We want a 13-inch quadcopter frame kit in the web catalogue, for small drone shops, university groups and serious home builders who fly cameras over long distances. They buy motors, electronics and battery themselves and build it at a bench. Plan on 2,000 kits a year at a middle price: cost counts, but these people will pay for a frame that stays stiff.

It has to carry 13-inch (330 mm) propellers with at least 30 mm between the tips. With the propellers off, the frame should go into a 460 mm square case. Keep the finished frame under 380 g. Each motor pushes up with 25 N, and at that thrust it shouldn't rise more than 2 mm. The battery puts 15 N on top and is held by a 20 mm strap. It flies outdoors, in damp and in summer heat, and it will crash, so a broken arm must be replaceable on its own.

It must take what people already own. Motors have M3 screws on bolt circles from 16 to 25 mm, and three 16 AWG leads with 5 mm plugs, which should run covered all the way to the middle. The controller stack bolts down on a 30.5 mm M3 square, with boards up to 38 mm square and 22 mm of height. Video transmitters come on 20 and 25.5 mm squares with M2 screws, or 30.5 mm with M3. The camera is 22 mm wide, held by M2 side screws, and its tilt is set by hand. At the tail we need a place for an SMA aerial and the receiver's aerials.

The designer's answer:

## What 13-inch propellers and 25 N ask for

Tips 30 mm apart put the motors at least 360 mm apart, and the case allows about 418 mm with a 42 mm motor seat at each corner. I take a 370 mm square. The tips are then 40 mm apart and the outline is 412 mm. Each motor sits 261.6 mm from the centre, on a true X.

The hard case is full thrust: 25 N at the end of each arm, with 2 mm of rise allowed. Mass pulls the other way, so stiffness has to come from depth.

## Round arms, with the leads inside

The first choice is between flat arms and tubes. A 16 x 14 mm tube has 47 mm² of section and a second moment of 1,331 mm⁴. A flat bar 16 mm wide needs 10 mm of thickness to match that, which is 160 mm² and 3.4 times the mass. The tube also covers the motor leads.

The tube is carbon-epoxy, 70 GPa along its length. Between its sockets 112 mm is free, and the motor sits 170.6 mm beyond the inner socket's mouth. The tube's share of the rise is 25 x (170.6³ - 58.5³) / 3 / (70,000 x 1,331) = 0.43 mm. A 12 x 10 mm tube has 527 mm⁴ and gives 1.1 mm, over half the allowance before any socket moves. Aluminium at 16 x 14 mm is as stiff, but four tubes weigh 90 g instead of 50 g and use up nearly all the mass in hand.

## Two thin decks instead of one thick one

The arms meet in a body of two 2.5 mm carbon-epoxy plates, 27 mm apart. One 5 mm plate weighs the same but has only 10 mm⁴ per millimetre of width. Two plates with their middles 29.5 mm apart have up to 1,090 mm⁴, as far as the arm roots and standoffs tie them together. The gap also houses the electronics: above the 1.5 mm press nuts there is 25.5 mm for the stack.

Both plates are 231 mm long and 103 mm wide at the arm roots, and are drilled and routed from sheet. Routing needs no tool at 2,000 a year, and asks only for rounded inside corners.

## Getting the arm's moment into the decks

Each arm root is a block as high as the gap. Thrust makes it bear up on the top plate at its outer edge, 60 mm from the centre, and down on the bottom plate at its inner end. A 3 mm high toe carries that inner end in to 28.5 mm. The upward force is then about 25 x 233 / 31.5 = 185 N; without the toe, from the block's inner face at 36.4 mm, it would be about 240 N. A standoff on the toe ties it to both plates. Four brass inserts take the block's other screws, two from above and two from below.

Two moulded pips, 3.1 mm in 3.2 mm holes, aim the arm.

## A collar that clamps and pins

The tube could be glued in, but then a crash costs the holder and the motor mount as well. I use a collar with a level slit on each side, drawn shut by one M3 screw that passes down through collar and tube. At 0.25 N m it clamps with up to 0.25 / (0.2 x 0.003) = 420 N, as the screw's locking patch takes some of the torque, and it also pins the tube against turning and pull-out.

A plain slip fit would let the arm rock, so the last 3 mm of each socket is a 15.9 mm land into which the tube's end is pressed. With the tube ground to h9 and the land held to ±0.06 mm, the fit runs from size for size to 0.16 mm tight. The rest of the bore is 16.1 mm. The shoulder sets the tube's depth, so the collar's screw holes are 0.4 mm longer along the arm and the screw only sets the angle.

At the root screw's holes the tube keeps about 126 mm³ of section modulus. The bending stress there is 25 x 178.6 / 126 = 35 MPa, without the peak at the hole's edge, which is at least three times as high. The tube's strength isn't shown yet: that peak has to be set against the maker's static and fatigue values.

## Moulding the holders and mounts

Each kit takes four holders and four motor mounts, 8,000 of each a year, enough to pay for two injection moulds. The material is PA6-GF30. The same shapes in aluminium would weigh twice as much and add about 120 g, which breaks the mass limit. Both moulds part on the tube's axis, with one side core for bore and slit. The holder is cored from above and below to outer walls about 2 mm thick; the mount is cored from below.

The motor seat is a 3.2 mm deck with four slots for bolt circles from 16 to 25 mm. Under it is a pocket of 15.7 mm radius, because a 5.7 mm screw head on the largest circle reaches 15.35 mm.

## The way for the leads

A lead goes through a window in the mount, along the 14 mm bore, past both collar screws, and out round the toe standoff. Beside a 3 mm screw there is 5.5 mm on each side, so a 5 mm plug passes. The bore runs on through the holder at nearly full width, with no ledge at the tube's end.

## Nose, tail and battery

Two 2 mm carbon plates hold the camera, 22 mm apart. They stand on tabs in both decks and are 0.1 mm higher than the gap, so the nose screws clamp them and they need no brackets.

The aerial bracket is moulded in TPU and pushes over the two last standoffs. The battery lies on two EPDM pads 2 mm thick, which lift it clear of the 1.65 mm screw heads. The strap runs through 22.6 mm slots at the waist.

## Bought parts

These are M3 button screws with locking patches (32 of 8 mm, four of 10 mm, eight of 22 mm), eight hexagon nuts, 16 heat-set inserts and four broaching nuts for the controller stack.

## Building it and mending it

1. Press the four nuts into the bottom plate and melt the inserts into the holders.
2. Press each tube into its holder and mount, lying level on a plate, with the nylon conditioned. Fit the collar nuts and tighten the collar screws there.
3. Set each arm on its pips, screw it from below, and add its toe standoff.
4. Fit the six long standoffs, the bracket and the camera plates.
5. Lower the top plate, tighten its 18 screws, and stick on the pads.

To change a holder, the top plate comes off, because the pips must lift 2 mm. That is slow, but nothing else is replaced. A tube or a mount is pulled off endwise, outside the plates, once its collar screws are out.

## Check against the brief

- **Tip clearance, 30 mm:** met, 40 mm.
- **Case, 460 mm square:** met, 412 mm.
- **Mass, 380 g:** met, 336.5 g.
- **Rise at 25 N, 2 mm:** not yet met with the loosest pair; the others are to be tested. I estimate 1.1 to 1.8 mm for tube, holder and mount, depending on their fit; the decks' own bending comes on top. The loosest pair, warm and with its clamp crept to half, may reach 2.2 mm, which is over. This is the design's main risk. Before release the holder's socket must become longer, so that the same play and give tilt the tube less. With the mouth and screw 12 mm further out, the screw would sit 41.5 mm from the land instead of 29.5 mm, and the same play would tilt the tube 29% less. But the slit would then end 23 mm beyond the block instead of 11 mm, and a collar of the same section would bend more. Length, wall and gussets have to be worked out together, until this pair too stays within 2 mm with the decks' bending included. The model still has the shorter socket.
- **Battery, 15 N and 20 mm strap:** the strap fits; the load is still to be tested on a built frame.
- **Damp and heat:** not yet met for damp; heat is still to be tested, above all creep in the collars. Blackened steel soon rusts in damp, and faster against carbon, so screws and nuts must become stainless or get a protective coating; the model has neither yet.
- **Arm replaceable on its own:** met, with the top plate off for a holder, and a press or clamp for a tube.
- **Motors and leads:** met for the 16 to 25 mm circles and for the leads, with 5.5 mm beside the screws. A motor wider than about 42 mm at its foot would touch the collar's nose. Buyers must still be asked whether theirs are wider; if so, the nose has to move inwards.
- **Controller stack:** met. Of the 25.5 mm of height the stack needs 22 mm, which leaves 3.5 mm for the battery strap under the top plate, and a 38 mm board's corner, 26.9 mm out, clears the toes at 28.5 mm.
- **Video transmitter and aerials:** met, with all three squares, a 6.5 mm SMA hole, and two ears with 5.5 and 3 mm holes for the receiver's aerials.
- **Camera:** 22 mm width met. It tilts freely only if its body stays within 13.5 mm of the side screws; a deep one touches the decks. How deep the buyers' cameras are isn't known yet; deeper ones need larger openings in both decks.
- **Middle price:** not costed. The moulds' share per kit, the carbon, and the turned and bought parts have to be priced before release.

Two smaller weaknesses remain. Play at the pips lets a motor sit 0.1 / 19.5 x 213 = 1.1 mm to one side. A slack collar screw lets the tube roll 0.05 / 8 rad, or 0.36 degrees, which is why collars are tightened on a flat plate. Much more than 0.25 N m overloads the end of the slit.

design.py (build123d, millimetres) builds the pieces and their assembly, and ends with product, the parts list, where each made piece names the folder of its shop programs. Its other words: bodies: what moves as one, the first standing still; joins: how the copies of a body hold; joints: a tree, each at 0 in the pose drawn; order: each copy with the way it comes from, and how far; show: about six seconds of the product at work; carries: the load of its use; yearly: how many are made in a year; spec: the ratings, loads, sizes and flows of such a product; tolerances: datums, sizes and fits that matter, by piece.

FILE: design.py
"""13-inch true-X quadcopter frame kit: two carbon plates, four tube arms in moulded sockets.

The nose points to -y. Motors, propellers, electronics and battery are the builder's.
"""
from math import acos, atan2, cos, degrees, hypot, radians, sin, sqrt, tan

from build123d import *


# ---- Frame
MOTOR_SQUARE = 370
MOTOR_R = MOTOR_SQUARE / sqrt(2)
ARM_ANGLES = (45, 135, 225, 315)
PLATE_T, CAMERA_T = 2.5, 2
GAP = 27  # clear height between the plates

# ---- Carbon stock for plates and tubes, with the usual lay-ups
PLATE_STOCK = "carbon-epoxy sheet, matte 3K twill faces, 0/90 and +-45 plies, 45 GPa"
TUBE_STOCK = "rolled carbon-epoxy tube, 0 deg plies between 3K twill skins, 70 GPa, ground to h9"
LAMINATE = "phenolic laminate"  # the shop's nearest grade, for cutting only: the stock to order is the carbon above

# ---- M3 fasteners: ISO 7380 button screws, ISO 4032 nuts, broaching nuts (PEM KF2-M3), heat-set inserts
M3, M3_PITCH, M3_CLEAR, M3_CLOSE, M2_CLEAR = 3, 0.5, 3.4, 3.2, 2.2
HEAD_D, HEAD_H, HEAD_RIM, HEAD_TOP_D = 5.7, 1.65, 0.25, 2.6
KEY_AF, KEY_DEPTH = 2, 1.1
PLATE_SCREW_L, TOE_SCREW_L, COLLAR_SCREW_L = 8, 10, 22
HEX_NUT_AF, HEX_NUT_H, HEX_NUT_CHAMFER = 5.5, 2.4, 0.34
NUT_D, NUT_H, NUT_SHANK_H, NUT_HOLE_D = 5.56, 1.5, 1.53, 4.2
NUT_SHANK_D = 4.25  # its knurl, 4.68 across, broaches its own way into the hole
INSERT_L, INSERT_LEAD_IN, INSERT_RELIEF, INSERT_FLOOR = 5, 0.3, 4, 1.3
INSERT_D = 4  # its knurl, 0.4 larger, melts into a seat of this size

# ---- Heights above the floor
BOTTOM_Z = HEAD_H
DECK_Z = BOTTOM_Z + PLATE_T
ARM_Z = DECK_Z + GAP / 2
TOP_Z = DECK_Z + GAP
ROOF_Z = TOP_Z + PLATE_T

# ---- Arm tube, stock 16 x 14; places are measured from the frame's centre along the arm
TUBE_D = 16
TUBE_WALL, TUBE_CHAMFER, TUBE_L = 1, 0.3, 177
TUBE_FROM = 52  # the tube reaches on into the block, between its screws
TUBE_BORE = TUBE_D - 2 * TUBE_WALL
ROOT_SCREW_R, MOUNT_SCREW_R = 83, 213.5
CROSS_HOLE_D = 3.05  # close on the collar screw, which clocks the motor face level

# ---- Slit collar, the same on arm holder and motor mount: one screw through collar and tube draws it shut
DRAFT, CORE_DRAFT = 1, 0.6
COLLAR_D, MOUTH_CHAMFER = 20, 1
BORE_D, LEAD_IN = 16.1, 0.4  # a slip fit, drawn shut along the slit
LAND_D, LAND_L, LAND_RAMP = 15.9, 3, 0.4  # the tube's end is pressed into this land, up to the shoulder
SOCKET_TOLERANCE = 0.06  # either way, on bore and land; the nylon is conditioned before it is gauged and pressed
SLIT_W, SLIT_L, SLIT_END_R, SLIT_FLARE = 1, 20, 0.45, 0.5
SLIT_BEVEL = 0.3  # keeps the slit's inner edges off the tube, and gives the core's fins a root
UPPER_BOSS_Z, UPPER_BOSS_D, UPPER_BOSS_CHAMFER = 11.3, 8.8, 0.8
SEAT_Z, COUNTERBORE_D = 10.2, 6.1  # the screw's head is sunk to its dome in the upper boss
LOWER_BOSS_Z, LOWER_BOSS_D, BOSS_EDGE_R = 10.8, 9.6, 0.7
BOSS_FOOT_Z, BOSS_DRAFT, BOSS_BLEND_R = 6, 8, 0.5
NUT_SEAT_Z, NUT_POCKET_AF, NUT_LEAD_IN = 9.1, 5.45, 0.3  # the nut is pressed between two flats in the lower boss
SCREW_FLOAT = 0.4  # holes and nut pocket are this much longer along the arm, so that the tube seats on its shoulder

# ---- Arm holder
BLOCK_FROM, BLOCK_TO, BLOCK_W, BLOCK_CORNER_R = 36.4, 60, 27, 3
HOLDER_MOUTH_R = 91
ROOT_CHAMFER = 1.3
GUSSET_L, GUSSET_W = 11, 2.4
OVERLAP = 0.3  # collar and gussets reach this far into the drafted faces that they stand on
TOE_TIP, TOE_H, TOE_SCREW_R, TOE_EDGE_R = 28.5, 3, 33, 1
SEAM_W, SEAM_H = 0.3, 0.12  # the parting seam round block and collar
BLOCK_SCREW_R, BLOCK_SCREW_W = 52, 7.4
BLOCK_WALL, BLOCK_RIB, BLOCK_BOSS_D, BOSS_TIE_W, CORE_CORNER_R = 2.2, 1.8, 7.2, 4.8, 0.6
PIP_R, PIP_D, PIP_H, PIP_CHAMFER, PIP_PAD_D = (38.5, 58), 3.1, 2, 0.4, 3.8  # two pips aim the arm on the bottom plate
LEAD_WAY_D = TUBE_BORE  # the tube's bore runs on through the block, for three 16 AWG motor leads with their plugs
LEAD_BAY_R = 9.5  # the leads leave round the toe standoff

# ---- Motor mount, about the motor's axis
MOUNT_R, MOUNT_T, MOUNT_EDGE_R, NECK_BLEND_R = 21, 8, 0.5, 1
MOUNT_MOUTH_X, DOME_X = -58.5, -29.5
NECK_X, NECK_RUN = -31, 4  # where the head's flanks meet the collar, and how far they run on into it
SHAFT_HOLE_D = 8.5
BOLT_CIRCLES = (16, 25)  # the slots take a motor's M3 screws on any bolt circle between these
BOLT_SLOT_W = 3.3
VENT_FROM, VENT_TO, VENT_W, VENT_CORNER_R = 6.5, 13.7, 5.3, 1
RIM_HOLE_D, RIM_HOLE_R, RIM_HOLES = 1.6, 17.7, 6
WINDOW_FROM, WINDOW_TO, WINDOW_W, WINDOW_CORNER_R = -31, -25, 8, 2.5
RECESS_TO, RECESS_FLOOR = -14.5, 1.5
MOUNT_DECK_T, MOUNT_POCKET_R = 3.2, 15.7
MOUNT_RIB, MOUNT_RIM, RIM_BOSS_W = 1.5, 2, 4.6
FUNNEL_D = (TUBE_BORE, 9.5)  # from the tube's bore to the window

# ---- Standoffs
STANDOFF_D, TOE_STANDOFF_D, POST_CHAMFER = 5, 6, 0.3
TOE_STANDOFF_L = GAP - TOE_H
TAP_DRILL_D, TAP_DEPTH = M3 - M3_PITCH, 8
NOSE_POST, TAIL_POST, BRACKET_POST = (19.2, -89.6), (24, 108.3), (10, 126.7)

# ---- Plates: right halves, from nose to tail
CORNER_R = 1.2
WAIST = [(26, -56), (30, -52), (37, -52), (51.5, -37.5), (51.5, -27), (36.3, -11.8),
         (36.3, 11.8), (51.5, 27), (51.5, 37.5), (37, 52), (30, 52), (25.2, 56.8)]
TAIL = [(25.2, 100.5), (28, 103.8), (28, 112.5), (21, 120), (16.8, 135.6), (12, 131.3)]
PRONG = [(16, -96.4), (22.5, -96.4), (26, -92.6)]
TOP_NOSE = [(11, -55.7), (11, -65.3), (5.3, -65.3), (3.5, -67.1), (3.5, -85.5), (6, -88), (13.2, -88), (13.2, -93.6)]
BOTTOM_NOSE = [(11, -89.5), (13.5, -94.6)]
STRAP_NOTCH = [(25.2, 67), (21, 71.2), (21, 88.8), (25.2, 93)]
ACCESS_AT, ACCESS_D = (12.75, 51.5), 4.5  # a driver reaches the floor's holes through these
NOSE_HOLE_AT = (16, -60.5)
STRAP_SLOT_X, STRAP_SLOT = 29, (3.6, 22.6)  # for 20 mm battery straps
STACK_WINDOW_X, STACK_WINDOW, STACK_WINDOW_CUT = 14.7, (9.6, 21), 3
ARROW_WINDOW = [(0, 10.3), (10, 18.5), (10, 25.7)]
TAIL_SLOT_AT, TAIL_SLOT, TAIL_SLOT_R = (12.6, 76.7), (10, 26.5), 2
LEAD_WINDOW = [(10.1, 100.7), (12.1, 113.5)]
STACK_SQUARE = 30.5  # flight controller stack, 30.5 x 30.5 M3
CENTRE_HOLE_D = 15.5
FLOOR_SLOT_X, FLOOR_SLOT, FLOOR_SLOT_CUT = 22.7, (8.6, 20.6), 2.4
KITE_WINDOW = [(4.3, 19.5), (9.8, 32.2), (0, 42)]
VTX_Y, VTX_PATTERNS = 80, ((20, M2_CLEAR), (25.5, M2_CLEAR), (30.5, M3_CLOSE))  # video transmitter squares and their holes
VTX_WINDOW = (10, 15)
TAIL_HOLE_Y, TAIL_HOLE, TAIL_HOLE_CUT = 115, (19, 18), 5.4

# ---- Camera plates: (y, height above the bottom plate)
CAMERA_NIP = 0.1  # higher than the gap: the nose screws clamp the camera plates between top and bottom plate
CAMERA_X, CAMERA_H = 12, GAP + CAMERA_NIP
TAB_SLOT_W, TAB_H, TAB_CHAMFER = CAMERA_T + 0.1, PLATE_T - CAMERA_NIP, 0.4
TAB_IN_ARC = 0.3  # a tab reaches this far into the round ends of its slot, where its corners bear
TOP_TAB, FRONT_TAB = (-75.9, -70.5), (-88, -84.5)
FOOT_TABS = ((-85, -79), (-68.5, -62.5))
CAMERA_FRONT = [(FRONT_TAB[0], CAMERA_H), (-96, 16), (-96, 11), (-89.2, 0)]
CAMERA_BACK = [(-60.5, 0), (-60.5, 6.5), (-73, 11.2), (-75, 15.5), (-68, CAMERA_H)]
CAMERA_CORNER_R, TAB_RELIEF_D = 2, 1.6
CAMERA_PIVOT = (-82, GAP / 2)  # M2 side screws of an FPV camera
CHEVRON_TIP, CHEVRON_END, CHEVRON_RISE = -87.2, -82.7, 4.2

# ---- Antenna bracket, about the middle between its two standoffs
SLEEVE_D, SLEEVE_DRAFT = 8.5, 0.5
SLEEVE_H = GAP + 0.2  # squeezed by the top plate
SLEEVE_BORE, SLEEVE_LEAD_IN = 4.75, 0.3  # at its waist: a push fit on the standoff from end to end
EAR_X, EAR_T, EAR_CORNER_R = 11.3, 5, 1.5
EAR = [(0, 0.6), (29.4, 0.6), (31, 2.9), (30.6, 6.2), (28.2, 8.3), (18.8, 9.3), (16.3, 6.6), (0, 6.6)]
EAR_HOLES, EAR_HOLE_CHAMFER = ((21, 4.8, 5.5), (27.4, 4.3, 3)), 0.3
BRIDGE_W, BRIDGE_WALL, RECESS_W = 14, 2, 10.9
BRIDGE = [(-1.5, 0), (3.3, 0), (3.5, 5.5), (8.4, 9), (5.2, SLEEVE_H), (-1.5, SLEEVE_H)]
BRIDGE_SILL = 7
COAX_Z, COAX_SLOT = 3.2, (4.4, 3)
SMA_Z, SMA_D = 17.5, 6.5  # SMA bulkhead

# ---- Battery pads
PAD, PAD_Y = (55, 20, 2), 38
TREAD_PITCH, TREAD_W, TREAD_DEPTH = 2, 0.7, 0.3


def both_sides(*points):
    return [(side * x, y) for x, y in points for side in (1, -1)]


def mirrored(half):
    """A closed outline from its right half."""
    return half + [(-x, y) for x, y in reversed(half) if x]


def on_arms(r, w=0):
    return [(r * cos(radians(a)) - w * sin(radians(a)), r * sin(radians(a)) + w * cos(radians(a))) for a in ARM_ANGLES]


def square(side, y=0):
    return both_sides((side / 2, y - side / 2), (side / 2, y + side / 2))


POSTS = both_sides(NOSE_POST, TAIL_POST, BRACKET_POST)
TOE_POSTS = on_arms(TOE_SCREW_R)
BLOCK_SCREWS = on_arms(BLOCK_SCREW_R, BLOCK_SCREW_W) + on_arms(BLOCK_SCREW_R, -BLOCK_SCREW_W)
FRAME_SCREWS = POSTS + TOE_POSTS + BLOCK_SCREWS
PIP_HOLES = [place for r in PIP_R for place in on_arms(r)]
ACCESS_HOLES = both_sides(ACCESS_AT, (ACCESS_AT[0], -ACCESS_AT[1]))
TOP_HOLES = {M3_CLEAR: FRAME_SCREWS, M2_CLEAR: both_sides(NOSE_HOLE_AT), ACCESS_D: ACCESS_HOLES}
# The floor's two rear M2 holes lie under the access holes as the front ones do
BOTTOM_HOLES = {M3_CLEAR: FRAME_SCREWS, M3_CLOSE: list(PIP_HOLES), M2_CLEAR: list(ACCESS_HOLES), NUT_HOLE_D: square(STACK_SQUARE)}
for vtx_side, vtx_d in VTX_PATTERNS:
    BOTTOM_HOLES.setdefault(vtx_d, []).extend(square(vtx_side, VTX_Y))


# ---------------------------------------------------------------- carbon plates
def rounded_outline(points, radius=CORNER_R):
    with BuildSketch(mode=Mode.PRIVATE) as outline:
        Polygon(*points, align=None)
        fillet(outline.vertices(), radius)
    face = outline.face()
    return face if face.normal_at().Z > 0 else -face


def cut_corner_window(size, cut):
    w, h = size[0] / 2, size[1] / 2
    return rounded_outline(mirrored([(w - cut, -h), (w, cut - h), (w, h - cut), (w - cut, h)]))


def tab_slots(*tabs):
    """Round-ended slots for the camera plates' tabs."""
    with BuildSketch(mode=Mode.PRIVATE) as slots:
        for start, end in tabs:
            with Locations(*both_sides((CAMERA_X, (start + end) / 2))):
                SlotCenterToCenter(end - start - 2 * TAB_IN_ARC, TAB_SLOT_W, rotation=90)
    return slots.sketch


def top_outline():
    return rounded_outline(mirrored(TOP_NOSE + PRONG + WAIST + TAIL))


def top_windows():
    with BuildSketch(mode=Mode.PRIVATE) as windows:
        with Locations(*both_sides((STRAP_SLOT_X, 0))):
            RectangleRounded(*STRAP_SLOT, CORNER_R)
        with Locations(*both_sides((STACK_WINDOW_X, 0))):
            add(cut_corner_window(STACK_WINDOW, STACK_WINDOW_CUT))
        with PolarLocations(0, 2):
            add(rounded_outline(mirrored(ARROW_WINDOW)))
        with Locations(*both_sides(TAIL_SLOT_AT)):
            RectangleRounded(*TAIL_SLOT, TAIL_SLOT_R)
        add(rounded_outline(mirrored(LEAD_WINDOW)))
    return windows.sketch


def top_slots():
    return tab_slots(TOP_TAB, (FRONT_TAB[0] - 2 * TAB_SLOT_W, FRONT_TAB[1]))


def bottom_outline():
    return rounded_outline(mirrored(BOTTOM_NOSE + PRONG + WAIST + STRAP_NOTCH + TAIL))


def bottom_windows():
    with BuildSketch(mode=Mode.PRIVATE) as windows:
        Circle(CENTRE_HOLE_D / 2)
        with Locations(*both_sides((FLOOR_SLOT_X, 0))):
            add(cut_corner_window(FLOOR_SLOT, FLOOR_SLOT_CUT))
        with PolarLocations(0, 2):
            add(rounded_outline(mirrored(KITE_WINDOW)))
        with Locations((0, VTX_Y)):
            RectangleRounded(*VTX_WINDOW, CORNER_R)
        with Locations((0, TAIL_HOLE_Y)):
            add(cut_corner_window(TAIL_HOLE, TAIL_HOLE_CUT))
    return windows.sketch


def bottom_slots():
    return tab_slots(*FOOT_TABS)


def routed_plate(outline, openings, holes, thickness=PLATE_T):
    with BuildPart() as plate:
        extrude(outline, thickness, dir=(0, 0, 1))
        for opening in openings:
            extrude(opening, thickness, dir=(0, 0, 1), mode=Mode.SUBTRACT)
        for d, places in holes.items():
            with Locations(*places):
                Hole(d / 2)
    return plate.part


def make_top_plate():
    return routed_plate(top_outline(), [top_windows(), top_slots()], TOP_HOLES)


def make_bottom_plate():
    return routed_plate(bottom_outline(), [bottom_windows(), bottom_slots()], BOTTOM_HOLES)


def camera_outline():
    """Drawn flat: x is the frame's y, y the height above the bottom plate."""
    points, roots = list(CAMERA_FRONT), []
    for a, b in FOOT_TABS:
        points += [(a, 0), (a, -TAB_H), (b, -TAB_H), (b, 0)]
        roots += [(a - TAB_RELIEF_D / 2, 0), (b + TAB_RELIEF_D / 2, 0)]
    (b, a), c = TOP_TAB, FRONT_TAB[1]
    top, crown = CAMERA_H, CAMERA_H + TAB_H
    points += CAMERA_BACK + [(a, top), (a, crown), (b, crown), (b, top), (c, top), (c, crown), (FRONT_TAB[0], crown)]
    roots += [(a + TAB_RELIEF_D / 2, top), (b - TAB_RELIEF_D / 2, top), (c + TAB_RELIEF_D / 2, top)]
    with BuildSketch(mode=Mode.PRIVATE) as outline:
        Polygon(*points, align=None)
        fillet(outline.vertices().filter_by_position(Axis.Y, 1, GAP - 1), CAMERA_CORNER_R)
        levels = outline.vertices().group_by(Axis.Y)
        chamfer(levels[0] + levels[-1], TAB_CHAMFER)
        with Locations(*roots):
            Circle(TAB_RELIEF_D / 2, mode=Mode.SUBTRACT)  # lets the square tabs seat
    return outline.face()


def camera_chevron():
    with BuildSketch(mode=Mode.PRIVATE) as chevron:
        run = CHEVRON_END - CHEVRON_TIP
        for rise in (CHEVRON_RISE, -CHEVRON_RISE):
            with Locations((CHEVRON_TIP + run / 2, CAMERA_PIVOT[1] + rise / 2)):
                SlotCenterToCenter(hypot(run, rise), M2_CLEAR, rotation=degrees(atan2(rise, run)))
    return chevron.sketch


def make_camera_plate():
    return routed_plate(camera_outline(), [camera_chevron()], {M2_CLEAR: [CAMERA_PIVOT]}, CAMERA_T)


def make_arm_tube():
    with BuildPart() as tube:
        with BuildSketch(Plane.YZ):
            Circle(TUBE_D / 2)
            Circle(TUBE_BORE / 2, mode=Mode.SUBTRACT)
        extrude(amount=TUBE_L)
        chamfer(tube.edges().filter_by(GeomType.CIRCLE).group_by(SortBy.RADIUS)[-1], TUBE_CHAMFER)
        with Locations(*[(r - TUBE_FROM, 0) for r in (ROOT_SCREW_R, MOUNT_SCREW_R)]):
            Hole(CROSS_HOLE_D / 2)
    return tube.part


# ---------------------------------------------------------------- mouldings: x along the arm, parted at z = 0
def turned_about_x(profile):
    with BuildPart(mode=Mode.PRIVATE) as solid:
        with BuildSketch():
            Polygon(*profile, align=None)
        revolve(axis=Axis.X)
    return solid.part


def drafted(sketch, z, height, angle=DRAFT):
    """A sketch raised to z and drawn up or down by height, narrowing as it goes."""
    way, prisms = (0, 0, 1 if height > 0 else -1), []
    for face in sketch.faces():
        with BuildPart(mode=Mode.PRIVATE) as prism:
            extrude(Pos(0, 0, z) * face, abs(height), dir=way)
            draft(prism.faces().filter_by(Plane.XY, reverse=True), Plane((0, 0, z), z_dir=way), angle)
        prisms.append(prism.part)
    return prisms


def with_bosses(collar, x):
    """A collar with its two screw bosses, blended in at their feet."""
    with BuildPart(mode=Mode.PRIVATE) as bosses:
        for way, z, d in ((1, UPPER_BOSS_Z, UPPER_BOSS_D), (-1, LOWER_BOSS_Z, LOWER_BOSS_D)):
            high = z - BOSS_FOOT_Z
            with Locations(Plane((x, 0, way * BOSS_FOOT_Z), x_dir=(1, 0, 0), z_dir=(0, 0, way))):
                Cone(d / 2 + high * tan(radians(BOSS_DRAFT)), d / 2, high, align=(Align.CENTER, Align.CENTER, Align.MIN))
        fillet(bosses.edges().sort_by(Axis.Z)[0], BOSS_EDGE_R)
        chamfer(bosses.edges().sort_by(Axis.Z)[-1], UPPER_BOSS_CHAMFER)
        add(collar)
        fillet(bosses.edges().filter_by(GeomType.BSPLINE), BOSS_BLEND_R)
    return bosses.part


def collar_screw_way(x):
    """The screw's hole, with the head's counterbore above and the nut's hexagon below."""
    with BuildPart(mode=Mode.PRIVATE) as way:
        with BuildSketch():
            with Locations((x, 0)):
                SlotCenterToCenter(SCREW_FLOAT, CROSS_HOLE_D)
        extrude(amount=UPPER_BOSS_Z, both=True)
        with Locations((x, 0, SEAT_Z)):
            Cylinder(COUNTERBORE_D / 2, HEAD_H, align=(Align.CENTER, Align.CENTER, Align.MIN))
        for z, grow in ((NUT_SEAT_Z, 0), (LOWER_BOSS_Z - NUT_LEAD_IN, 0), (LOWER_BOSS_Z, NUT_LEAD_IN)):
            flat = NUT_POCKET_AF / 2 + grow
            half_side, run = flat * tan(radians(30)), SCREW_FLOAT / 2
            with BuildSketch(Plane.XY.offset(-z)):
                with Locations((x, 0)):
                    Polygon(*mirrored([(run + half_side, -flat), (run + 2 * half_side, 0), (run + half_side, flat)]), align=None)
        loft(ruled=True)
    return way.part


def socket_room(mouth, shoulder):
    """Tube bore with its lead-in, land and stop shoulder, and the round-ended slit, flared at the mouth."""
    way, r = (1 if shoulder > mouth else -1), BORE_D / 2
    land, end, w = shoulder - way * LAND_L, mouth + way * SLIT_L, SLIT_W / 2
    with BuildPart(mode=Mode.PRIVATE) as room:
        add(turned_about_x([(mouth, 0), (mouth, r + LEAD_IN), (mouth + way * LEAD_IN, r), (land - way * LAND_RAMP, r),
                            (land, LAND_D / 2), (shoulder, LAND_D / 2), (shoulder, 0)]))
        with BuildSketch(Plane.XZ) as slit:
            edge = [(mouth, w + SLIT_FLARE), (mouth + way * SLIT_FLARE, w), (end, w)]
            Polygon(*edge, *[(x, -z) for x, z in reversed(edge)], align=None)
            fillet(slit.vertices().group_by(Axis.X)[-1 if way > 0 else 0], SLIT_END_R)
        extrude(amount=COLLAR_D / 2 + 1, both=True)
        with BuildSketch(Plane.YZ.offset(mouth)):
            bevel = [(r - SLIT_BEVEL, w + 2 * SLIT_BEVEL), (r + SLIT_BEVEL, w)]
            Polygon(*mirrored([(y, -z) for y, z in bevel] + bevel[::-1]), align=None)
        extrude(amount=way * (SLIT_L - SLIT_W))
    return room.part


def lead_way():
    """The round passage from the tube's end to the toe."""
    start, r = BLOCK_FROM + BLOCK_WALL, LEAD_WAY_D / 2
    return turned_about_x([(start, 0), (start, r - (TUBE_FROM - start) * tan(radians(CORE_DRAFT))), (TUBE_FROM, r), (TUBE_FROM, 0)])


def holder_barrel(wall):
    """What the coring leaves round lead way and socket."""
    way, socket, step = LEAD_WAY_D / 2 + wall, BORE_D / 2 + wall, TUBE_FROM - wall
    return turned_about_x([(BLOCK_FROM, 0), (BLOCK_FROM, way), (step - wall, way), (step, socket), (BLOCK_TO, socket), (BLOCK_TO, 0)])


def holder_room():
    return socket_room(HOLDER_MOUTH_R, TUBE_FROM) + lead_way()


def holder_plan():
    half = BLOCK_W / 2
    with BuildSketch(mode=Mode.PRIVATE) as plan:
        with BuildLine():
            Polyline((TOE_TIP + half, -half), (BLOCK_TO, -half), (BLOCK_TO, half), (TOE_TIP + half, half))
            ThreePointArc((TOE_TIP + half, half), (TOE_TIP, 0), (TOE_TIP + half, -half))
        make_face()
        fillet(plan.vertices().group_by(Axis.X)[-1], BLOCK_CORNER_R)
    return plan.sketch


def holder_blank():
    """Block and toe at full height, drafted both ways from the parting line."""
    with BuildPart(mode=Mode.PRIVATE) as blank:
        for way in (1, -1):
            add(drafted(holder_plan(), 0, way * GAP / 2))
    return blank.part


def holder_step():
    """What is taken off above the toe."""
    lean, toe_z = TOE_STANDOFF_L * tan(radians(DRAFT)), TOE_H - GAP / 2
    with BuildPart(mode=Mode.PRIVATE) as step:
        with BuildSketch(Plane.XZ):
            Polygon((TOE_TIP - 1, toe_z), (BLOCK_FROM, toe_z), (BLOCK_FROM + lean, GAP / 2), (TOE_TIP - 1, GAP / 2), align=None)
        extrude(amount=BLOCK_W, both=True)
        with Locations((TOE_SCREW_R, 0, toe_z)):
            Cone(LEAD_BAY_R - lean, LEAD_BAY_R, TOE_STANDOFF_L, align=(Align.CENTER, Align.CENTER, Align.MIN))
    return step.part


def holder_block():
    """The block on its toe, with the edges round the toe standoff rounded."""
    with BuildPart(mode=Mode.PRIVATE) as block:
        add(holder_blank())
        add(holder_step(), mode=Mode.SUBTRACT)
        toe_top = block.faces().filter_by(Plane.XY).sort_by(Axis.Z)[1]
        fillet([toe_top.edges().sort_by(Axis.X)[0], *block.edges().filter_by(GeomType.PARABOLA)], TOE_EDGE_R)
    return block.part


def holder_seam():
    """The parting seam, along the block's flanks and the collar."""
    with BuildSketch(mode=Mode.PRIVATE) as seam:
        add(holder_plan())
        with Locations((BLOCK_TO, 0)):
            Rectangle(2 * (HOLDER_MOUTH_R - SLIT_L + SLIT_W - BLOCK_TO), COLLAR_D)
        offset(amount=SEAM_H)
        with Locations((TOE_SCREW_R, 0)):
            Circle(LEAD_BAY_R + BLOCK_WALL, mode=Mode.SUBTRACT)
            Rectangle(2 * (BLOCK_FROM + BLOCK_WALL - TOE_SCREW_R), 2 * BLOCK_W, mode=Mode.SUBTRACT)
    return extrude(seam.sketch, SEAM_W / 2, both=True, mode=Mode.PRIVATE)


def holder_pockets():
    # Coring from above and below, round the barrel, the spine and the insert bosses, which are tied to two walls
    back, front, side = BLOCK_FROM + BLOCK_WALL, BLOCK_TO - BLOCK_WALL, BLOCK_W / 2 - BLOCK_WALL
    with BuildSketch(mode=Mode.PRIVATE) as plan:
        with Locations(((back + front) / 2, 0)):
            Rectangle(front - back, 2 * side)
            Rectangle(front - back, BLOCK_RIB, mode=Mode.SUBTRACT)
        with Locations((TOE_SCREW_R, 0)):
            Circle(LEAD_BAY_R + BLOCK_WALL, mode=Mode.SUBTRACT)
        for w in (BLOCK_SCREW_W, -BLOCK_SCREW_W):
            with Locations((BLOCK_SCREW_R, w)):
                Circle(BLOCK_BOSS_D / 2, mode=Mode.SUBTRACT)
            with Locations((BLOCK_SCREW_R, w * side / BLOCK_SCREW_W)):
                Rectangle(BOSS_TIE_W, 2 * (side - BLOCK_SCREW_W), mode=Mode.SUBTRACT)
            with Locations((front, w)):
                Rectangle(2 * (front - BLOCK_SCREW_R), BLOCK_RIB, mode=Mode.SUBTRACT)
        with Locations((PIP_R[1], 0)):
            Circle(PIP_PAD_D / 2, mode=Mode.SUBTRACT)
        fillet(plan.vertices(), CORE_CORNER_R)
    with BuildPart(mode=Mode.PRIVATE) as pockets:
        for way in (1, -1):
            add(drafted(plan.sketch, way * GAP / 2, -way * (GAP - BLOCK_WALL) / 2, CORE_DRAFT))
        add(holder_barrel(BLOCK_RIB), mode=Mode.SUBTRACT)
    return pockets.part


def insert_seats():
    # Each seat has a lead-in, and is cored on towards the barrel, for the melt and the screw's tip
    r, down = INSERT_D / 2, (Align.CENTER, Align.CENTER, Align.MAX)
    with BuildPart(mode=Mode.PRIVATE) as seats:
        with Locations(*INSERT_SEATS):
            Cylinder(r, INSERT_L, align=down)
            Cone(r, r + INSERT_LEAD_IN, INSERT_LEAD_IN, align=down)
            with Locations((0, 0, -INSERT_L)):
                Cone(r - 0.25, r - 0.2, INSERT_RELIEF, align=down)
        add(holder_barrel(INSERT_FLOOR), mode=Mode.SUBTRACT)
    return seats.part


def make_arm_holder():
    r, foot = COLLAR_D / 2, BLOCK_TO - OVERLAP
    with BuildPart() as holder:
        add(holder_block())
        collar = turned_about_x([(foot, 0), (foot, r + ROOT_CHAMFER + OVERLAP), (BLOCK_TO + ROOT_CHAMFER, r),
                                 (HOLDER_MOUTH_R - MOUTH_CHAMFER, r), (HOLDER_MOUTH_R, r - MOUTH_CHAMFER), (HOLDER_MOUTH_R, 0)])
        add(with_bosses(collar, ROOT_SCREW_R))
        add(holder_seam())
        # gussets above and below the collar
        with BuildSketch(Plane.XZ) as side_view:
            high, low = GAP / 2 - OVERLAP, r - OVERLAP
            Polygon((foot - OVERLAP, high), (foot - OVERLAP, -high), (BLOCK_TO + GUSSET_L, -low), (BLOCK_TO + GUSSET_L, low), align=None)
        with BuildSketch(Plane.YZ.offset(foot - 1)) as end_view:
            tip, root = GUSSET_W / 2, GUSSET_W / 2 + GAP / 2 * tan(radians(DRAFT))
            Polygon(*mirrored([(tip, -GAP / 2), (root, 0), (tip, GAP / 2)]), align=None)
        add(extrude(side_view.sketch, GUSSET_W, both=True, mode=Mode.PRIVATE)
            & extrude(end_view.sketch, GUSSET_L + 2, dir=(1, 0, 0), mode=Mode.PRIVATE))
        add(holder_room(), mode=Mode.SUBTRACT)
        add(collar_screw_way(ROOT_SCREW_R), mode=Mode.SUBTRACT)
        add(holder_pockets(), mode=Mode.SUBTRACT)
        add(insert_seats(), mode=Mode.SUBTRACT)
        with Locations(*[(r, 0, -GAP / 2) for r in PIP_R]):
            Cylinder(PIP_D / 2, PIP_H, align=(Align.CENTER, Align.CENTER, Align.MAX))
        chamfer(holder.edges().group_by(Axis.Z)[0], PIP_CHAMFER)
        with Locations((TOE_SCREW_R, 0)):
            Hole(M3_CLEAR / 2)
    return holder.part


INSERT_SEATS = [Rot(turn, 0, 0) * Pos(BLOCK_SCREW_R, w, GAP / 2) for turn in (0, 180) for w in (BLOCK_SCREW_W, -BLOCK_SCREW_W)]
MOUNT_SCREW_X = MOUNT_SCREW_R - MOTOR_R
MOUNT_SHOULDER_X = TUBE_FROM + TUBE_L - MOTOR_R


def mount_room():
    funnel = [(MOUNT_SHOULDER_X, 0), (MOUNT_SHOULDER_X, FUNNEL_D[0] / 2), (WINDOW_TO, FUNNEL_D[1] / 2), (WINDOW_TO, 0)]
    return socket_room(MOUNT_MOUTH_X, MOUNT_SHOULDER_X) + turned_about_x(funnel)


def mount_plan():
    """The teardrop: a circle, and two tangents that run into the collar."""
    neck_w = COLLAR_D / 2
    a = atan2(neck_w, NECK_X) - acos(MOUNT_R / hypot(NECK_X, neck_w))
    touch = (MOUNT_R * cos(a), MOUNT_R * sin(a))
    buried = (NECK_X - NECK_RUN * sin(a), neck_w + NECK_RUN * cos(a))
    with BuildSketch(mode=Mode.PRIVATE) as plan:
        with BuildLine():
            Polyline(touch, buried, (buried[0], -buried[1]), (touch[0], -touch[1]))
            ThreePointArc((touch[0], -touch[1]), (MOUNT_R, 0), touch)
        make_face()
    return plan.sketch


def mount_hollows():
    # Coring up to the motor deck: a pocket for the motor's screws, and grooves in rim and neck
    spine = WINDOW_W / 2 + MOUNT_RIB
    neck = [(MOUNT_SHOULDER_X - 3, FUNNEL_D[0] / 2 + 2 * MOUNT_RIB), (WINDOW_TO + 2, spine), (-MOUNT_POCKET_R / 2, spine)]
    with BuildSketch(mode=Mode.PRIVATE) as cores:
        add(mount_plan())
        offset(amount=-MOUNT_RIM)
        Circle(MOUNT_POCKET_R + MOUNT_RIB, mode=Mode.SUBTRACT)
        with PolarLocations(RIM_HOLE_R, RIM_HOLES, start_angle=180 / RIM_HOLES):
            Circle(RIM_BOSS_W / 2, mode=Mode.SUBTRACT)
        Polygon(*[(x, -w) for x, w in neck], *reversed(neck), align=None, mode=Mode.SUBTRACT)
        fillet(cores.vertices(), CORE_CORNER_R)
        Circle(MOUNT_POCKET_R)
    deck = MOUNT_T / 2 - MOUNT_DECK_T
    return drafted(cores.sketch, deck, -deck - COLLAR_D / 2, -DRAFT)


def make_motor_mount():
    r, face = COLLAR_D / 2, MOUNT_T / 2
    with BuildPart() as mount:
        for way in (1, -1):
            add(drafted(mount_plan(), 0, way * face))
        levels = mount.faces().sort_by(Axis.Z)
        fillet(levels[0].edges() + levels[-1].edges(), MOUNT_EDGE_R)
        # collar with its domed nose
        with BuildSketch(mode=Mode.PRIVATE) as profile:
            with BuildLine():
                Polyline((DOME_X + r, 0), (MOUNT_MOUTH_X, 0), (MOUNT_MOUTH_X, r - MOUTH_CHAMFER), (MOUNT_MOUTH_X + MOUTH_CHAMFER, r), (DOME_X, r))
                RadiusArc((DOME_X, r), (DOME_X + r, 0), r)
            make_face()
        add(with_bosses(revolve(profile.sketch, Axis.X, mode=Mode.PRIVATE), MOUNT_SCREW_X))
        fillet(mount.edges(Select.NEW), NECK_BLEND_R)
        add(mount_room(), mode=Mode.SUBTRACT)
        add(collar_screw_way(MOUNT_SCREW_X), mode=Mode.SUBTRACT)
        # window and recesses that lead the motor's wires into the tube
        with BuildSketch(mode=Mode.PRIVATE) as recess:
            with Locations(((WINDOW_FROM + RECESS_TO - WINDOW_W / 2) / 2, 0)):
                Rectangle(RECESS_TO - WINDOW_W / 2 - WINDOW_FROM, WINDOW_W)
            fillet(recess.vertices().group_by(Axis.X)[0], WINDOW_CORNER_R)
            with Locations((RECESS_TO - WINDOW_W / 2, 0)):
                Circle(WINDOW_W / 2)
        add(drafted(recess.sketch, r, RECESS_FLOOR - r), mode=Mode.SUBTRACT)
        add(drafted(recess.sketch, -r, r - RECESS_FLOOR), mode=Mode.SUBTRACT)
        add(mount_hollows(), mode=Mode.SUBTRACT)
        # motor face
        with BuildSketch(mode=Mode.PRIVATE) as vent:
            with Locations(((VENT_FROM + VENT_TO - VENT_W / 2) / 2, 0)):
                Rectangle(VENT_TO - VENT_W / 2 - VENT_FROM, VENT_W)
            fillet(vent.vertices().group_by(Axis.X)[0], VENT_CORNER_R)
            with Locations((VENT_TO - VENT_W / 2, 0)):
                Circle(VENT_W / 2)
        with BuildSketch(mode=Mode.PRIVATE) as openings:
            Circle(SHAFT_HOLE_D / 2)
            with PolarLocations(0, 4):
                add(vent.sketch)
            with PolarLocations(sum(BOLT_CIRCLES) / 4, 4, start_angle=45):
                SlotCenterToCenter((BOLT_CIRCLES[1] - BOLT_CIRCLES[0]) / 2, BOLT_SLOT_W)
        add(drafted(openings.sketch, face, -MOUNT_DECK_T, DRAFT / 2), mode=Mode.SUBTRACT)
        with PolarLocations(RIM_HOLE_R, RIM_HOLES, start_angle=180 / RIM_HOLES):
            Hole(RIM_HOLE_D / 2)
    return mount.part


def bracket_recess():
    """The open front of the bridge, where the antenna's nut and coax lie."""
    (front, _), _, knee, chin, crown, _ = BRIDGE
    lean = (chin[0] - crown[0]) / (crown[1] - chin[1])
    back = lambda z: chin[0] - lean * (z - chin[1]) - BRIDGE_WALL
    top, wide = SLEEVE_H - BRIDGE_WALL, RECESS_W / 2
    with BuildPart(mode=Mode.PRIVATE) as recess:
        with BuildSketch(Plane.YZ):
            Polygon((front - 1, BRIDGE_SILL), (knee[0] - 1, BRIDGE_SILL + 0.1), (back(chin[1] + 1), chin[1] + 1),
                    (back(top), top - 0.1), (front - 1, top), align=None)
        extrude(amount=wide, both=True)
        with BuildSketch():
            Polygon(*mirrored([(wide, front - 1), (wide - 0.2, chin[0])]), align=None)
        extrude(amount=SLEEVE_H, mode=Mode.INTERSECT)
    return recess.part


def bracket_bridge_holes():
    with BuildPart(mode=Mode.PRIVATE) as holes:
        with BuildSketch(Plane.XZ):
            with Locations((0, COAX_Z)):
                SlotOverall(*COAX_SLOT, rotation=90)
            with Locations((0, SMA_Z)):
                Circle(SMA_D / 2)
        extrude(amount=SLEEVE_D, both=True)
    return holes.part


def bracket_ear(side):
    high = max(z for _, z in EAR)
    lean = high * tan(radians(SLEEVE_DRAFT))
    with BuildPart(mode=Mode.PRIVATE) as ear:
        with BuildSketch(Plane.YZ.offset(side * EAR_X)) as profile:
            Polygon(*EAR, align=None)
            fillet([v for v in profile.vertices() if v.X > 0 and v.Y > high / 2], EAR_CORNER_R)
        extrude(amount=EAR_T, both=True)
        with BuildSketch(Plane.XZ):
            with Locations((side * EAR_X, 0)):
                Polygon(*mirrored([(EAR_T / 2, 0), (EAR_T / 2 - lean, high)]), align=None)
        extrude(amount=2 * EAR[2][0], both=True, mode=Mode.INTERSECT)
    return ear.part


def bracket_ear_holes(side):
    """Countersunk on both faces."""
    inner, outer = side * (EAR_X - EAR_T / 2), side * (EAR_X + EAR_T / 2)
    with BuildPart(mode=Mode.PRIVATE) as holes:
        for y, z, d in EAR_HOLES:
            with Locations((0, y, z)):
                add(turned_about_x([(inner, 0), (inner, d / 2 + EAR_HOLE_CHAMFER), (inner + side * EAR_HOLE_CHAMFER, d / 2),
                                    (outer - side * EAR_HOLE_CHAMFER, d / 2), (outer, d / 2 + EAR_HOLE_CHAMFER), (outer, 0)]))
    return holes.part


def sleeve_bore():
    """Cored from both ends to a waist in the middle, with a lead-in at each mouth."""
    r, half = SLEEVE_BORE / 2, SLEEVE_H / 2
    mouth = r + half * tan(radians(SLEEVE_DRAFT))
    with BuildPart(mode=Mode.PRIVATE) as bore:
        with BuildSketch(Plane.XZ):
            Polygon((0, 0), (mouth + SLEEVE_LEAD_IN, 0), (mouth, SLEEVE_LEAD_IN), (r, half),
                    (mouth, SLEEVE_H - SLEEVE_LEAD_IN), (mouth + SLEEVE_LEAD_IN, SLEEVE_H), (0, SLEEVE_H), align=None)
        revolve(axis=Axis.Z)
    return bore.part


def make_antenna_bracket():
    lean = SLEEVE_H * tan(radians(SLEEVE_DRAFT))
    sleeves = both_sides((BRACKET_POST[0], 0))
    with BuildPart() as bracket:
        with BuildSketch(Plane.YZ):
            Polygon(*BRIDGE, align=None)
        extrude(amount=BRIDGE_W / 2, both=True)
        with BuildSketch():
            with Locations((0, BRIDGE[0][0])):
                Rectangle(BRIDGE_W, BRIDGE_W, align=(Align.CENTER, Align.MIN))
        extrude(amount=SLEEVE_H, taper=SLEEVE_DRAFT, mode=Mode.INTERSECT)
        with Locations(*sleeves):
            Cone(SLEEVE_D / 2 + lean / 2, SLEEVE_D / 2 - lean / 2, SLEEVE_H, align=(Align.CENTER, Align.CENTER, Align.MIN))
        for side in (1, -1):
            add(bracket_ear(side))
            add(bracket_ear_holes(side), mode=Mode.SUBTRACT)
        add(bracket_recess(), mode=Mode.SUBTRACT)
        add(bracket_bridge_holes(), mode=Mode.SUBTRACT)
        with Locations(*sleeves):
            add(sleeve_bore(), mode=Mode.SUBTRACT)
    return bracket.part


def make_battery_pad():
    long, wide, high = PAD
    grooves = 2 * int((long + wide) / sqrt(8) / TREAD_PITCH) + 1
    with BuildPart() as pad:
        Box(long, wide, high, align=(Align.CENTER, Align.CENTER, Align.MIN))
        for angle in (45, -45):  # diamond tread
            with BuildSketch(Plane.XZ.rotated((0, 0, angle))):
                with Locations((0, high)):
                    with GridLocations(TREAD_PITCH, 0, grooves, 1):
                        Polygon((0, -TREAD_DEPTH), (TREAD_W, TREAD_DEPTH), (-TREAD_W, TREAD_DEPTH), align=None)
            extrude(amount=long, both=True, mode=Mode.SUBTRACT)
    return pad.part


# ---------------------------------------------------------------- turned and bought pieces
def tapped_post(d, length):
    """Drilled through, M3 from both ends."""
    with BuildPart() as post:
        Cylinder(d / 2, length, align=(Align.CENTER, Align.CENTER, Align.MIN))
        chamfer(post.edges().filter_by(GeomType.CIRCLE), POST_CHAMFER)
        Hole(TAP_DRILL_D / 2)
        with Locations((0, 0, TAP_DEPTH / 2), (0, 0, length - TAP_DEPTH / 2)):
            Cylinder(M3 / 2, TAP_DEPTH, mode=Mode.SUBTRACT)
    return post.part


# Both standoffs are diamond-knurled on the lathe and drawn smooth
def make_standoff():
    return tapped_post(STANDOFF_D, GAP)


def make_toe_standoff():
    return tapped_post(TOE_STANDOFF_D, TOE_STANDOFF_L)


def button_screw(length):
    tip = 0.35
    with BuildPart() as screw:
        with BuildSketch(Plane.XZ):
            with BuildLine():
                Polyline((HEAD_TOP_D / 2, HEAD_H), (0, HEAD_H), (0, -length), (M3 / 2 - tip, -length), (M3 / 2, tip - length),
                         (M3 / 2, 0), (HEAD_D / 2, 0), (HEAD_D / 2, HEAD_RIM))
                RadiusArc((HEAD_TOP_D / 2, HEAD_H), (HEAD_D / 2, HEAD_RIM), M3)
            make_face()
        revolve(axis=Axis.Z)
        with BuildSketch(Plane.XY.offset(HEAD_H)):
            RegularPolygon(KEY_AF / 2, 6, major_radius=False)
        extrude(amount=-KEY_DEPTH, mode=Mode.SUBTRACT)
    return screw.part


def make_plate_screw():
    return button_screw(PLATE_SCREW_L)


def make_toe_screw():
    return button_screw(TOE_SCREW_L)


def make_collar_screw():
    return button_screw(COLLAR_SCREW_L)


def make_collar_nut():
    flat, corner = HEX_NUT_AF / 2, HEX_NUT_AF / sqrt(3)
    with BuildPart() as nut:
        with BuildSketch():
            RegularPolygon(flat, 6, major_radius=False)
        extrude(amount=HEX_NUT_H)
        with BuildSketch(Plane.XZ):
            Polygon((M3 / 2, 0), (flat, 0), (corner, HEX_NUT_CHAMFER), (corner, HEX_NUT_H - HEX_NUT_CHAMFER),
                    (flat, HEX_NUT_H), (M3 / 2, HEX_NUT_H), align=None)
        revolve(axis=Axis.Z, mode=Mode.INTERSECT)
    return nut.part


def make_press_nut():
    with BuildPart() as nut:
        Cylinder(NUT_D / 2, NUT_H, align=(Align.CENTER, Align.CENTER, Align.MIN))
        Cylinder(NUT_SHANK_D / 2, NUT_SHANK_H, align=(Align.CENTER, Align.CENTER, Align.MAX))
        Hole(M3 / 2)
    return nut.part


def make_insert():
    with BuildPart() as brass:
        Cylinder(INSERT_D / 2, INSERT_L, align=(Align.CENTER, Align.CENTER, Align.MAX))
        Hole(M3 / 2)
    return brass.part

ARMS = [Rot(0, 0, a) * Pos(0, 0, ARM_Z) for a in ARM_ANGLES]
COLLARS = [arm * Pos(r, 0, 0) for arm in ARMS for r in (ROOT_SCREW_R, MOUNT_SCREW_R)]
BOTTOM_SCREWS = POSTS + BLOCK_SCREWS

if __name__ == "__main__":
    holder, mount, tube = make_arm_holder(), make_motor_mount(), make_arm_tube()
    camera_plate, pad = make_camera_plate(), make_battery_pad()
    post, toe_post = make_standoff(), make_toe_standoff()
    plate_screw, toe_screw, collar_screw = make_plate_screw(), make_toe_screw(), make_collar_screw()
    collar_nut, press_nut, brass = make_collar_nut(), make_press_nut(), make_insert()
    from_below = Rot(180, 0, 0)
    assembly = Compound(children=[
        Pos(0, 0, BOTTOM_Z) * make_bottom_plate(),  # Bottom plate-1
        Pos(0, 0, TOP_Z) * make_top_plate(),  # Top plate-1
        *[Pos(x - CAMERA_T / 2, 0, DECK_Z - CAMERA_NIP / 2) * Plane.YZ.location * camera_plate for x in (CAMERA_X, -CAMERA_X)],  # Camera plate
        *[arm * holder for arm in ARMS],  # Arm holder
        *[arm * Pos(TUBE_FROM, 0, 0) * tube for arm in ARMS],  # Arm tube
        *[arm * Pos(MOTOR_R, 0, 0) * mount for arm in ARMS],  # Motor mount
        *[Pos(x, y, DECK_Z) * post for x, y in POSTS],  # Standoff
        *[Pos(x, y, DECK_Z + TOE_H) * toe_post for x, y in TOE_POSTS],  # Toe standoff
        Pos(0, BRACKET_POST[1], DECK_Z) * make_antenna_bracket(),  # Antenna bracket-1
        *[Pos(0, y, ROOF_Z) * pad for y in (PAD_Y, -PAD_Y)],  # Battery pad
        *[arm * seat * brass for arm in ARMS for seat in INSERT_SEATS],  # Insert
        *[Pos(x, y, DECK_Z) * press_nut for x, y in square(STACK_SQUARE)],  # Press nut
        *[collar * Pos(0, 0, SEAT_Z) * collar_screw for collar in COLLARS],  # Collar screw
        *[collar * Pos(0, 0, -NUT_SEAT_Z) * from_below * collar_nut for collar in COLLARS],  # Collar nut
        *[Pos(x, y, BOTTOM_Z) * from_below * plate_screw for x, y in BOTTOM_SCREWS],  # Plate screw
        *[Pos(x, y, ROOF_Z) * plate_screw for x, y in FRAME_SCREWS],  # Plate screw
        *[Pos(x, y, BOTTOM_Z) * from_below * toe_screw for x, y in TOE_POSTS],  # Toe screw
    ])


def copies(name, first, last):
    return [f"{name}-{n}" for n in range(first, last + 1)]


def tapped(*spans):
    return [{"male": False, "d": M3, "pitch": M3_PITCH, "from": [0, 0, a], "to": [0, 0, b]} for a, b in spans]


def tapped_ends(length):
    return tapped((0, TAP_DEPTH), (length, length - TAP_DEPTH))


def gauged_socket(mouth, shoulder):
    land = shoulder + (LAND_L if mouth > shoulder else -LAND_L) / 2
    return {"features": [{"at": [x, 0, 0], "d": d, "size": [-SOCKET_TOLERANCE, SOCKET_TOLERANCE]}
                         for x, d in (((mouth + shoulder) / 2, BORE_D), (land, LAND_D))]}


UP, DOWN = [0, 0, 1], [0, 0, -1]


def arm_steps(n):
    """One arm is built on the bench, and lies level on a plate while it is pressed and its collars are tightened to 0.25 N m.
    It is then held on its pips and screwed down, before the next one comes."""
    outward = [cos(radians(ARM_ANGLES[n - 1])), sin(radians(ARM_ANGLES[n - 1])), 0]
    root, tip = 2 * n - 1, 2 * n
    return [
        {"group": f"arm {n}", "steps": [
            {"put": [f"Arm holder-{n}"]},
            {"put": copies("Insert", 4 * n - 3, 4 * n - 2), "from": UP, "travel": 10},
            {"put": copies("Insert", 4 * n - 1, 4 * n), "from": DOWN, "travel": 10},
            {"put": [f"Arm tube-{n}"], "from": outward, "travel": 55},
            {"put": [f"Motor mount-{n}"], "from": outward, "travel": 35},
            {"put": copies("Collar nut", root, tip), "from": DOWN, "travel": 10},
            {"put": copies("Collar screw", root, tip), "from": UP, "travel": 30}]},
        {"put": [f"@arm {n}"], "from": UP, "travel": 35},
        {"put": [f"Plate screw-{len(POSTS) + k + n}" for k in (0, len(ARMS))], "from": DOWN, "travel": 15},
        *post_steps(f"Toe standoff-{n}", f"Toe screw-{n}")]


def post_steps(post, screw):
    """A standoff is held by its knurl while its screw goes in from below."""
    return [{"put": [post], "from": UP, "travel": 35}, {"put": [screw], "from": DOWN, "travel": 15}]


CARBON, NYLON, BLACK_STEEL = "#3a3c40 plastic", "#292b2e plastic", "blackened steel"
ARM_NUMBERS = range(1, len(ARMS) + 1)
LAST_BELOW = len(BOTTOM_SCREWS)
THRUST, PAYLOAD = 25, 15

product = {
    "name": "13-inch quadcopter frame kit",
    "yearly": 2000,
    "pieces": {
        "Bottom plate": {"folder": "bottom_plate", "material": LAMINATE, "stock": PLATE_STOCK, "finish": CARBON},
        "Top plate": {"folder": "top_plate", "material": LAMINATE, "stock": PLATE_STOCK, "finish": CARBON},
        "Camera plate": {"folder": "camera_plate", "material": LAMINATE, "stock": PLATE_STOCK, "finish": CARBON},
        "Arm tube": {"folder": "arm_tube", "material": LAMINATE, "stock": TUBE_STOCK, "finish": CARBON},
        "Arm holder": {"folder": "arm_holder", "material": "PA6-GF30", "finish": NYLON},
        "Motor mount": {"folder": "motor_mount", "material": "PA6-GF30", "finish": NYLON},
        "Antenna bracket": {"folder": "antenna_bracket", "material": "TPU", "finish": NYLON},
        "Battery pad": {"folder": "battery_pad", "material": "rubber EPDM", "finish": "dark grey rubber"},
        "Standoff": {"folder": "standoff", "material": "aluminium 6061-T6", "finish": "black anodised", "threads": tapped_ends(GAP)},
        "Toe standoff": {"folder": "toe_standoff", "material": "aluminium 6061-T6", "finish": "dark grey anodised", "threads": tapped_ends(TOE_STANDOFF_L)},
        "Insert": {"bought": f"INSERT M3x{INSERT_L}"},
        "Press nut": {"bought": "knurled broaching nut KF2-M3", "material": "steel", "finish": BLACK_STEEL, "grams": 0.3,
                      "threads": tapped((-NUT_SHANK_H, NUT_H))},
        # All screws come with a nylon locking patch, which their names leave out
        "Collar screw": {"bought": f"ISO7380 M3x{COLLAR_SCREW_L}", "finish": BLACK_STEEL},
        "Collar nut": {"bought": "ISO4032 M3", "finish": BLACK_STEEL},
        "Plate screw": {"bought": f"ISO7380 M3x{PLATE_SCREW_L}", "finish": BLACK_STEEL},
        "Toe screw": {"bought": f"ISO7380 M3x{TOE_SCREW_L}", "finish": BLACK_STEEL},
    },
    "tolerances": {"Arm holder": gauged_socket(HOLDER_MOUTH_R, TUBE_FROM), "Motor mount": gauged_socket(MOUNT_MOUTH_X, MOUNT_SHOULDER_X)},
    "bodies": {"frame": ["Bottom plate-1"]},
    "joins": [
        # Each tube end is pressed into its socket's land; the collar screw then clamps and pins it at the mouth
        *[[f"{socket}-{n}", f"Arm tube-{n}", "press"] for n in ARM_NUMBERS for socket in ("Arm holder", "Motor mount")],
        *[[f"Collar nut-{2 * n - 1}", f"Arm holder-{n}", "press"] for n in ARM_NUMBERS],
        *[[f"Collar nut-{2 * n}", f"Motor mount-{n}", "press"] for n in ARM_NUMBERS],
        *[["Antenna bracket-1", post, "press"] for post in copies("Standoff", len(POSTS) - 1, len(POSTS))],
        *[[nut, "Bottom plate-1", "press"] for nut in copies("Press nut", 1, 4)],
        # The inserts are melted in with a hot tip, not pressed cold
        *[[brass, f"Arm holder-{n}", "press"] for n in ARM_NUMBERS for brass in copies("Insert", 4 * n - 3, 4 * n)],
        *[[pad, "Top plate-1", "glue"] for pad in copies("Battery pad", 1, 2)],
    ],
    # The kit is rigid, and is sold without drives, boards or cables.
    "joints": [],
    "order": [
        {"put": ["Bottom plate-1"]},
        {"put": copies("Press nut", 1, 4), "from": UP, "travel": 10},
        *[step for n in ARM_NUMBERS for step in arm_steps(n)],
        *[step for n in range(1, len(POSTS) + 1) for step in post_steps(f"Standoff-{n}", f"Plate screw-{n}")],
        {"put": ["Antenna bracket-1"], "from": UP, "travel": 35},
        {"put": copies("Camera plate", 1, 2), "from": UP, "travel": 35},
        {"put": ["Top plate-1"], "from": UP, "travel": 15},
        {"put": copies("Plate screw", LAST_BELOW + 1, LAST_BELOW + len(FRAME_SCREWS)), "from": UP, "travel": 15},
        {"put": copies("Battery pad", 1, 2), "from": UP, "travel": 10},
    ],
    "show": [],
    "carries": [{"on": copies("Battery pad", 1, 2), "newtons": PAYLOAD}],
    "spec": {
        "size": [MOTOR_SQUARE + 2 * MOUNT_R, MOTOR_SQUARE + 2 * MOUNT_R, None],
        "grams": 336.5,
        "mates": [["Bottom plate-1", f"holes {STACK_SQUARE}"], ["Motor mount-1", f"PCD {BOLT_CIRCLES[1]}"]],
        "loads": [{"on": f"Motor mount-{n}", "newtons": THRUST, "way": UP, "at": [x, y, ARM_Z + MOUNT_T / 2]}
                  for n, (x, y) in zip(ARM_NUMBERS, on_arms(MOTOR_R))],
    },
}
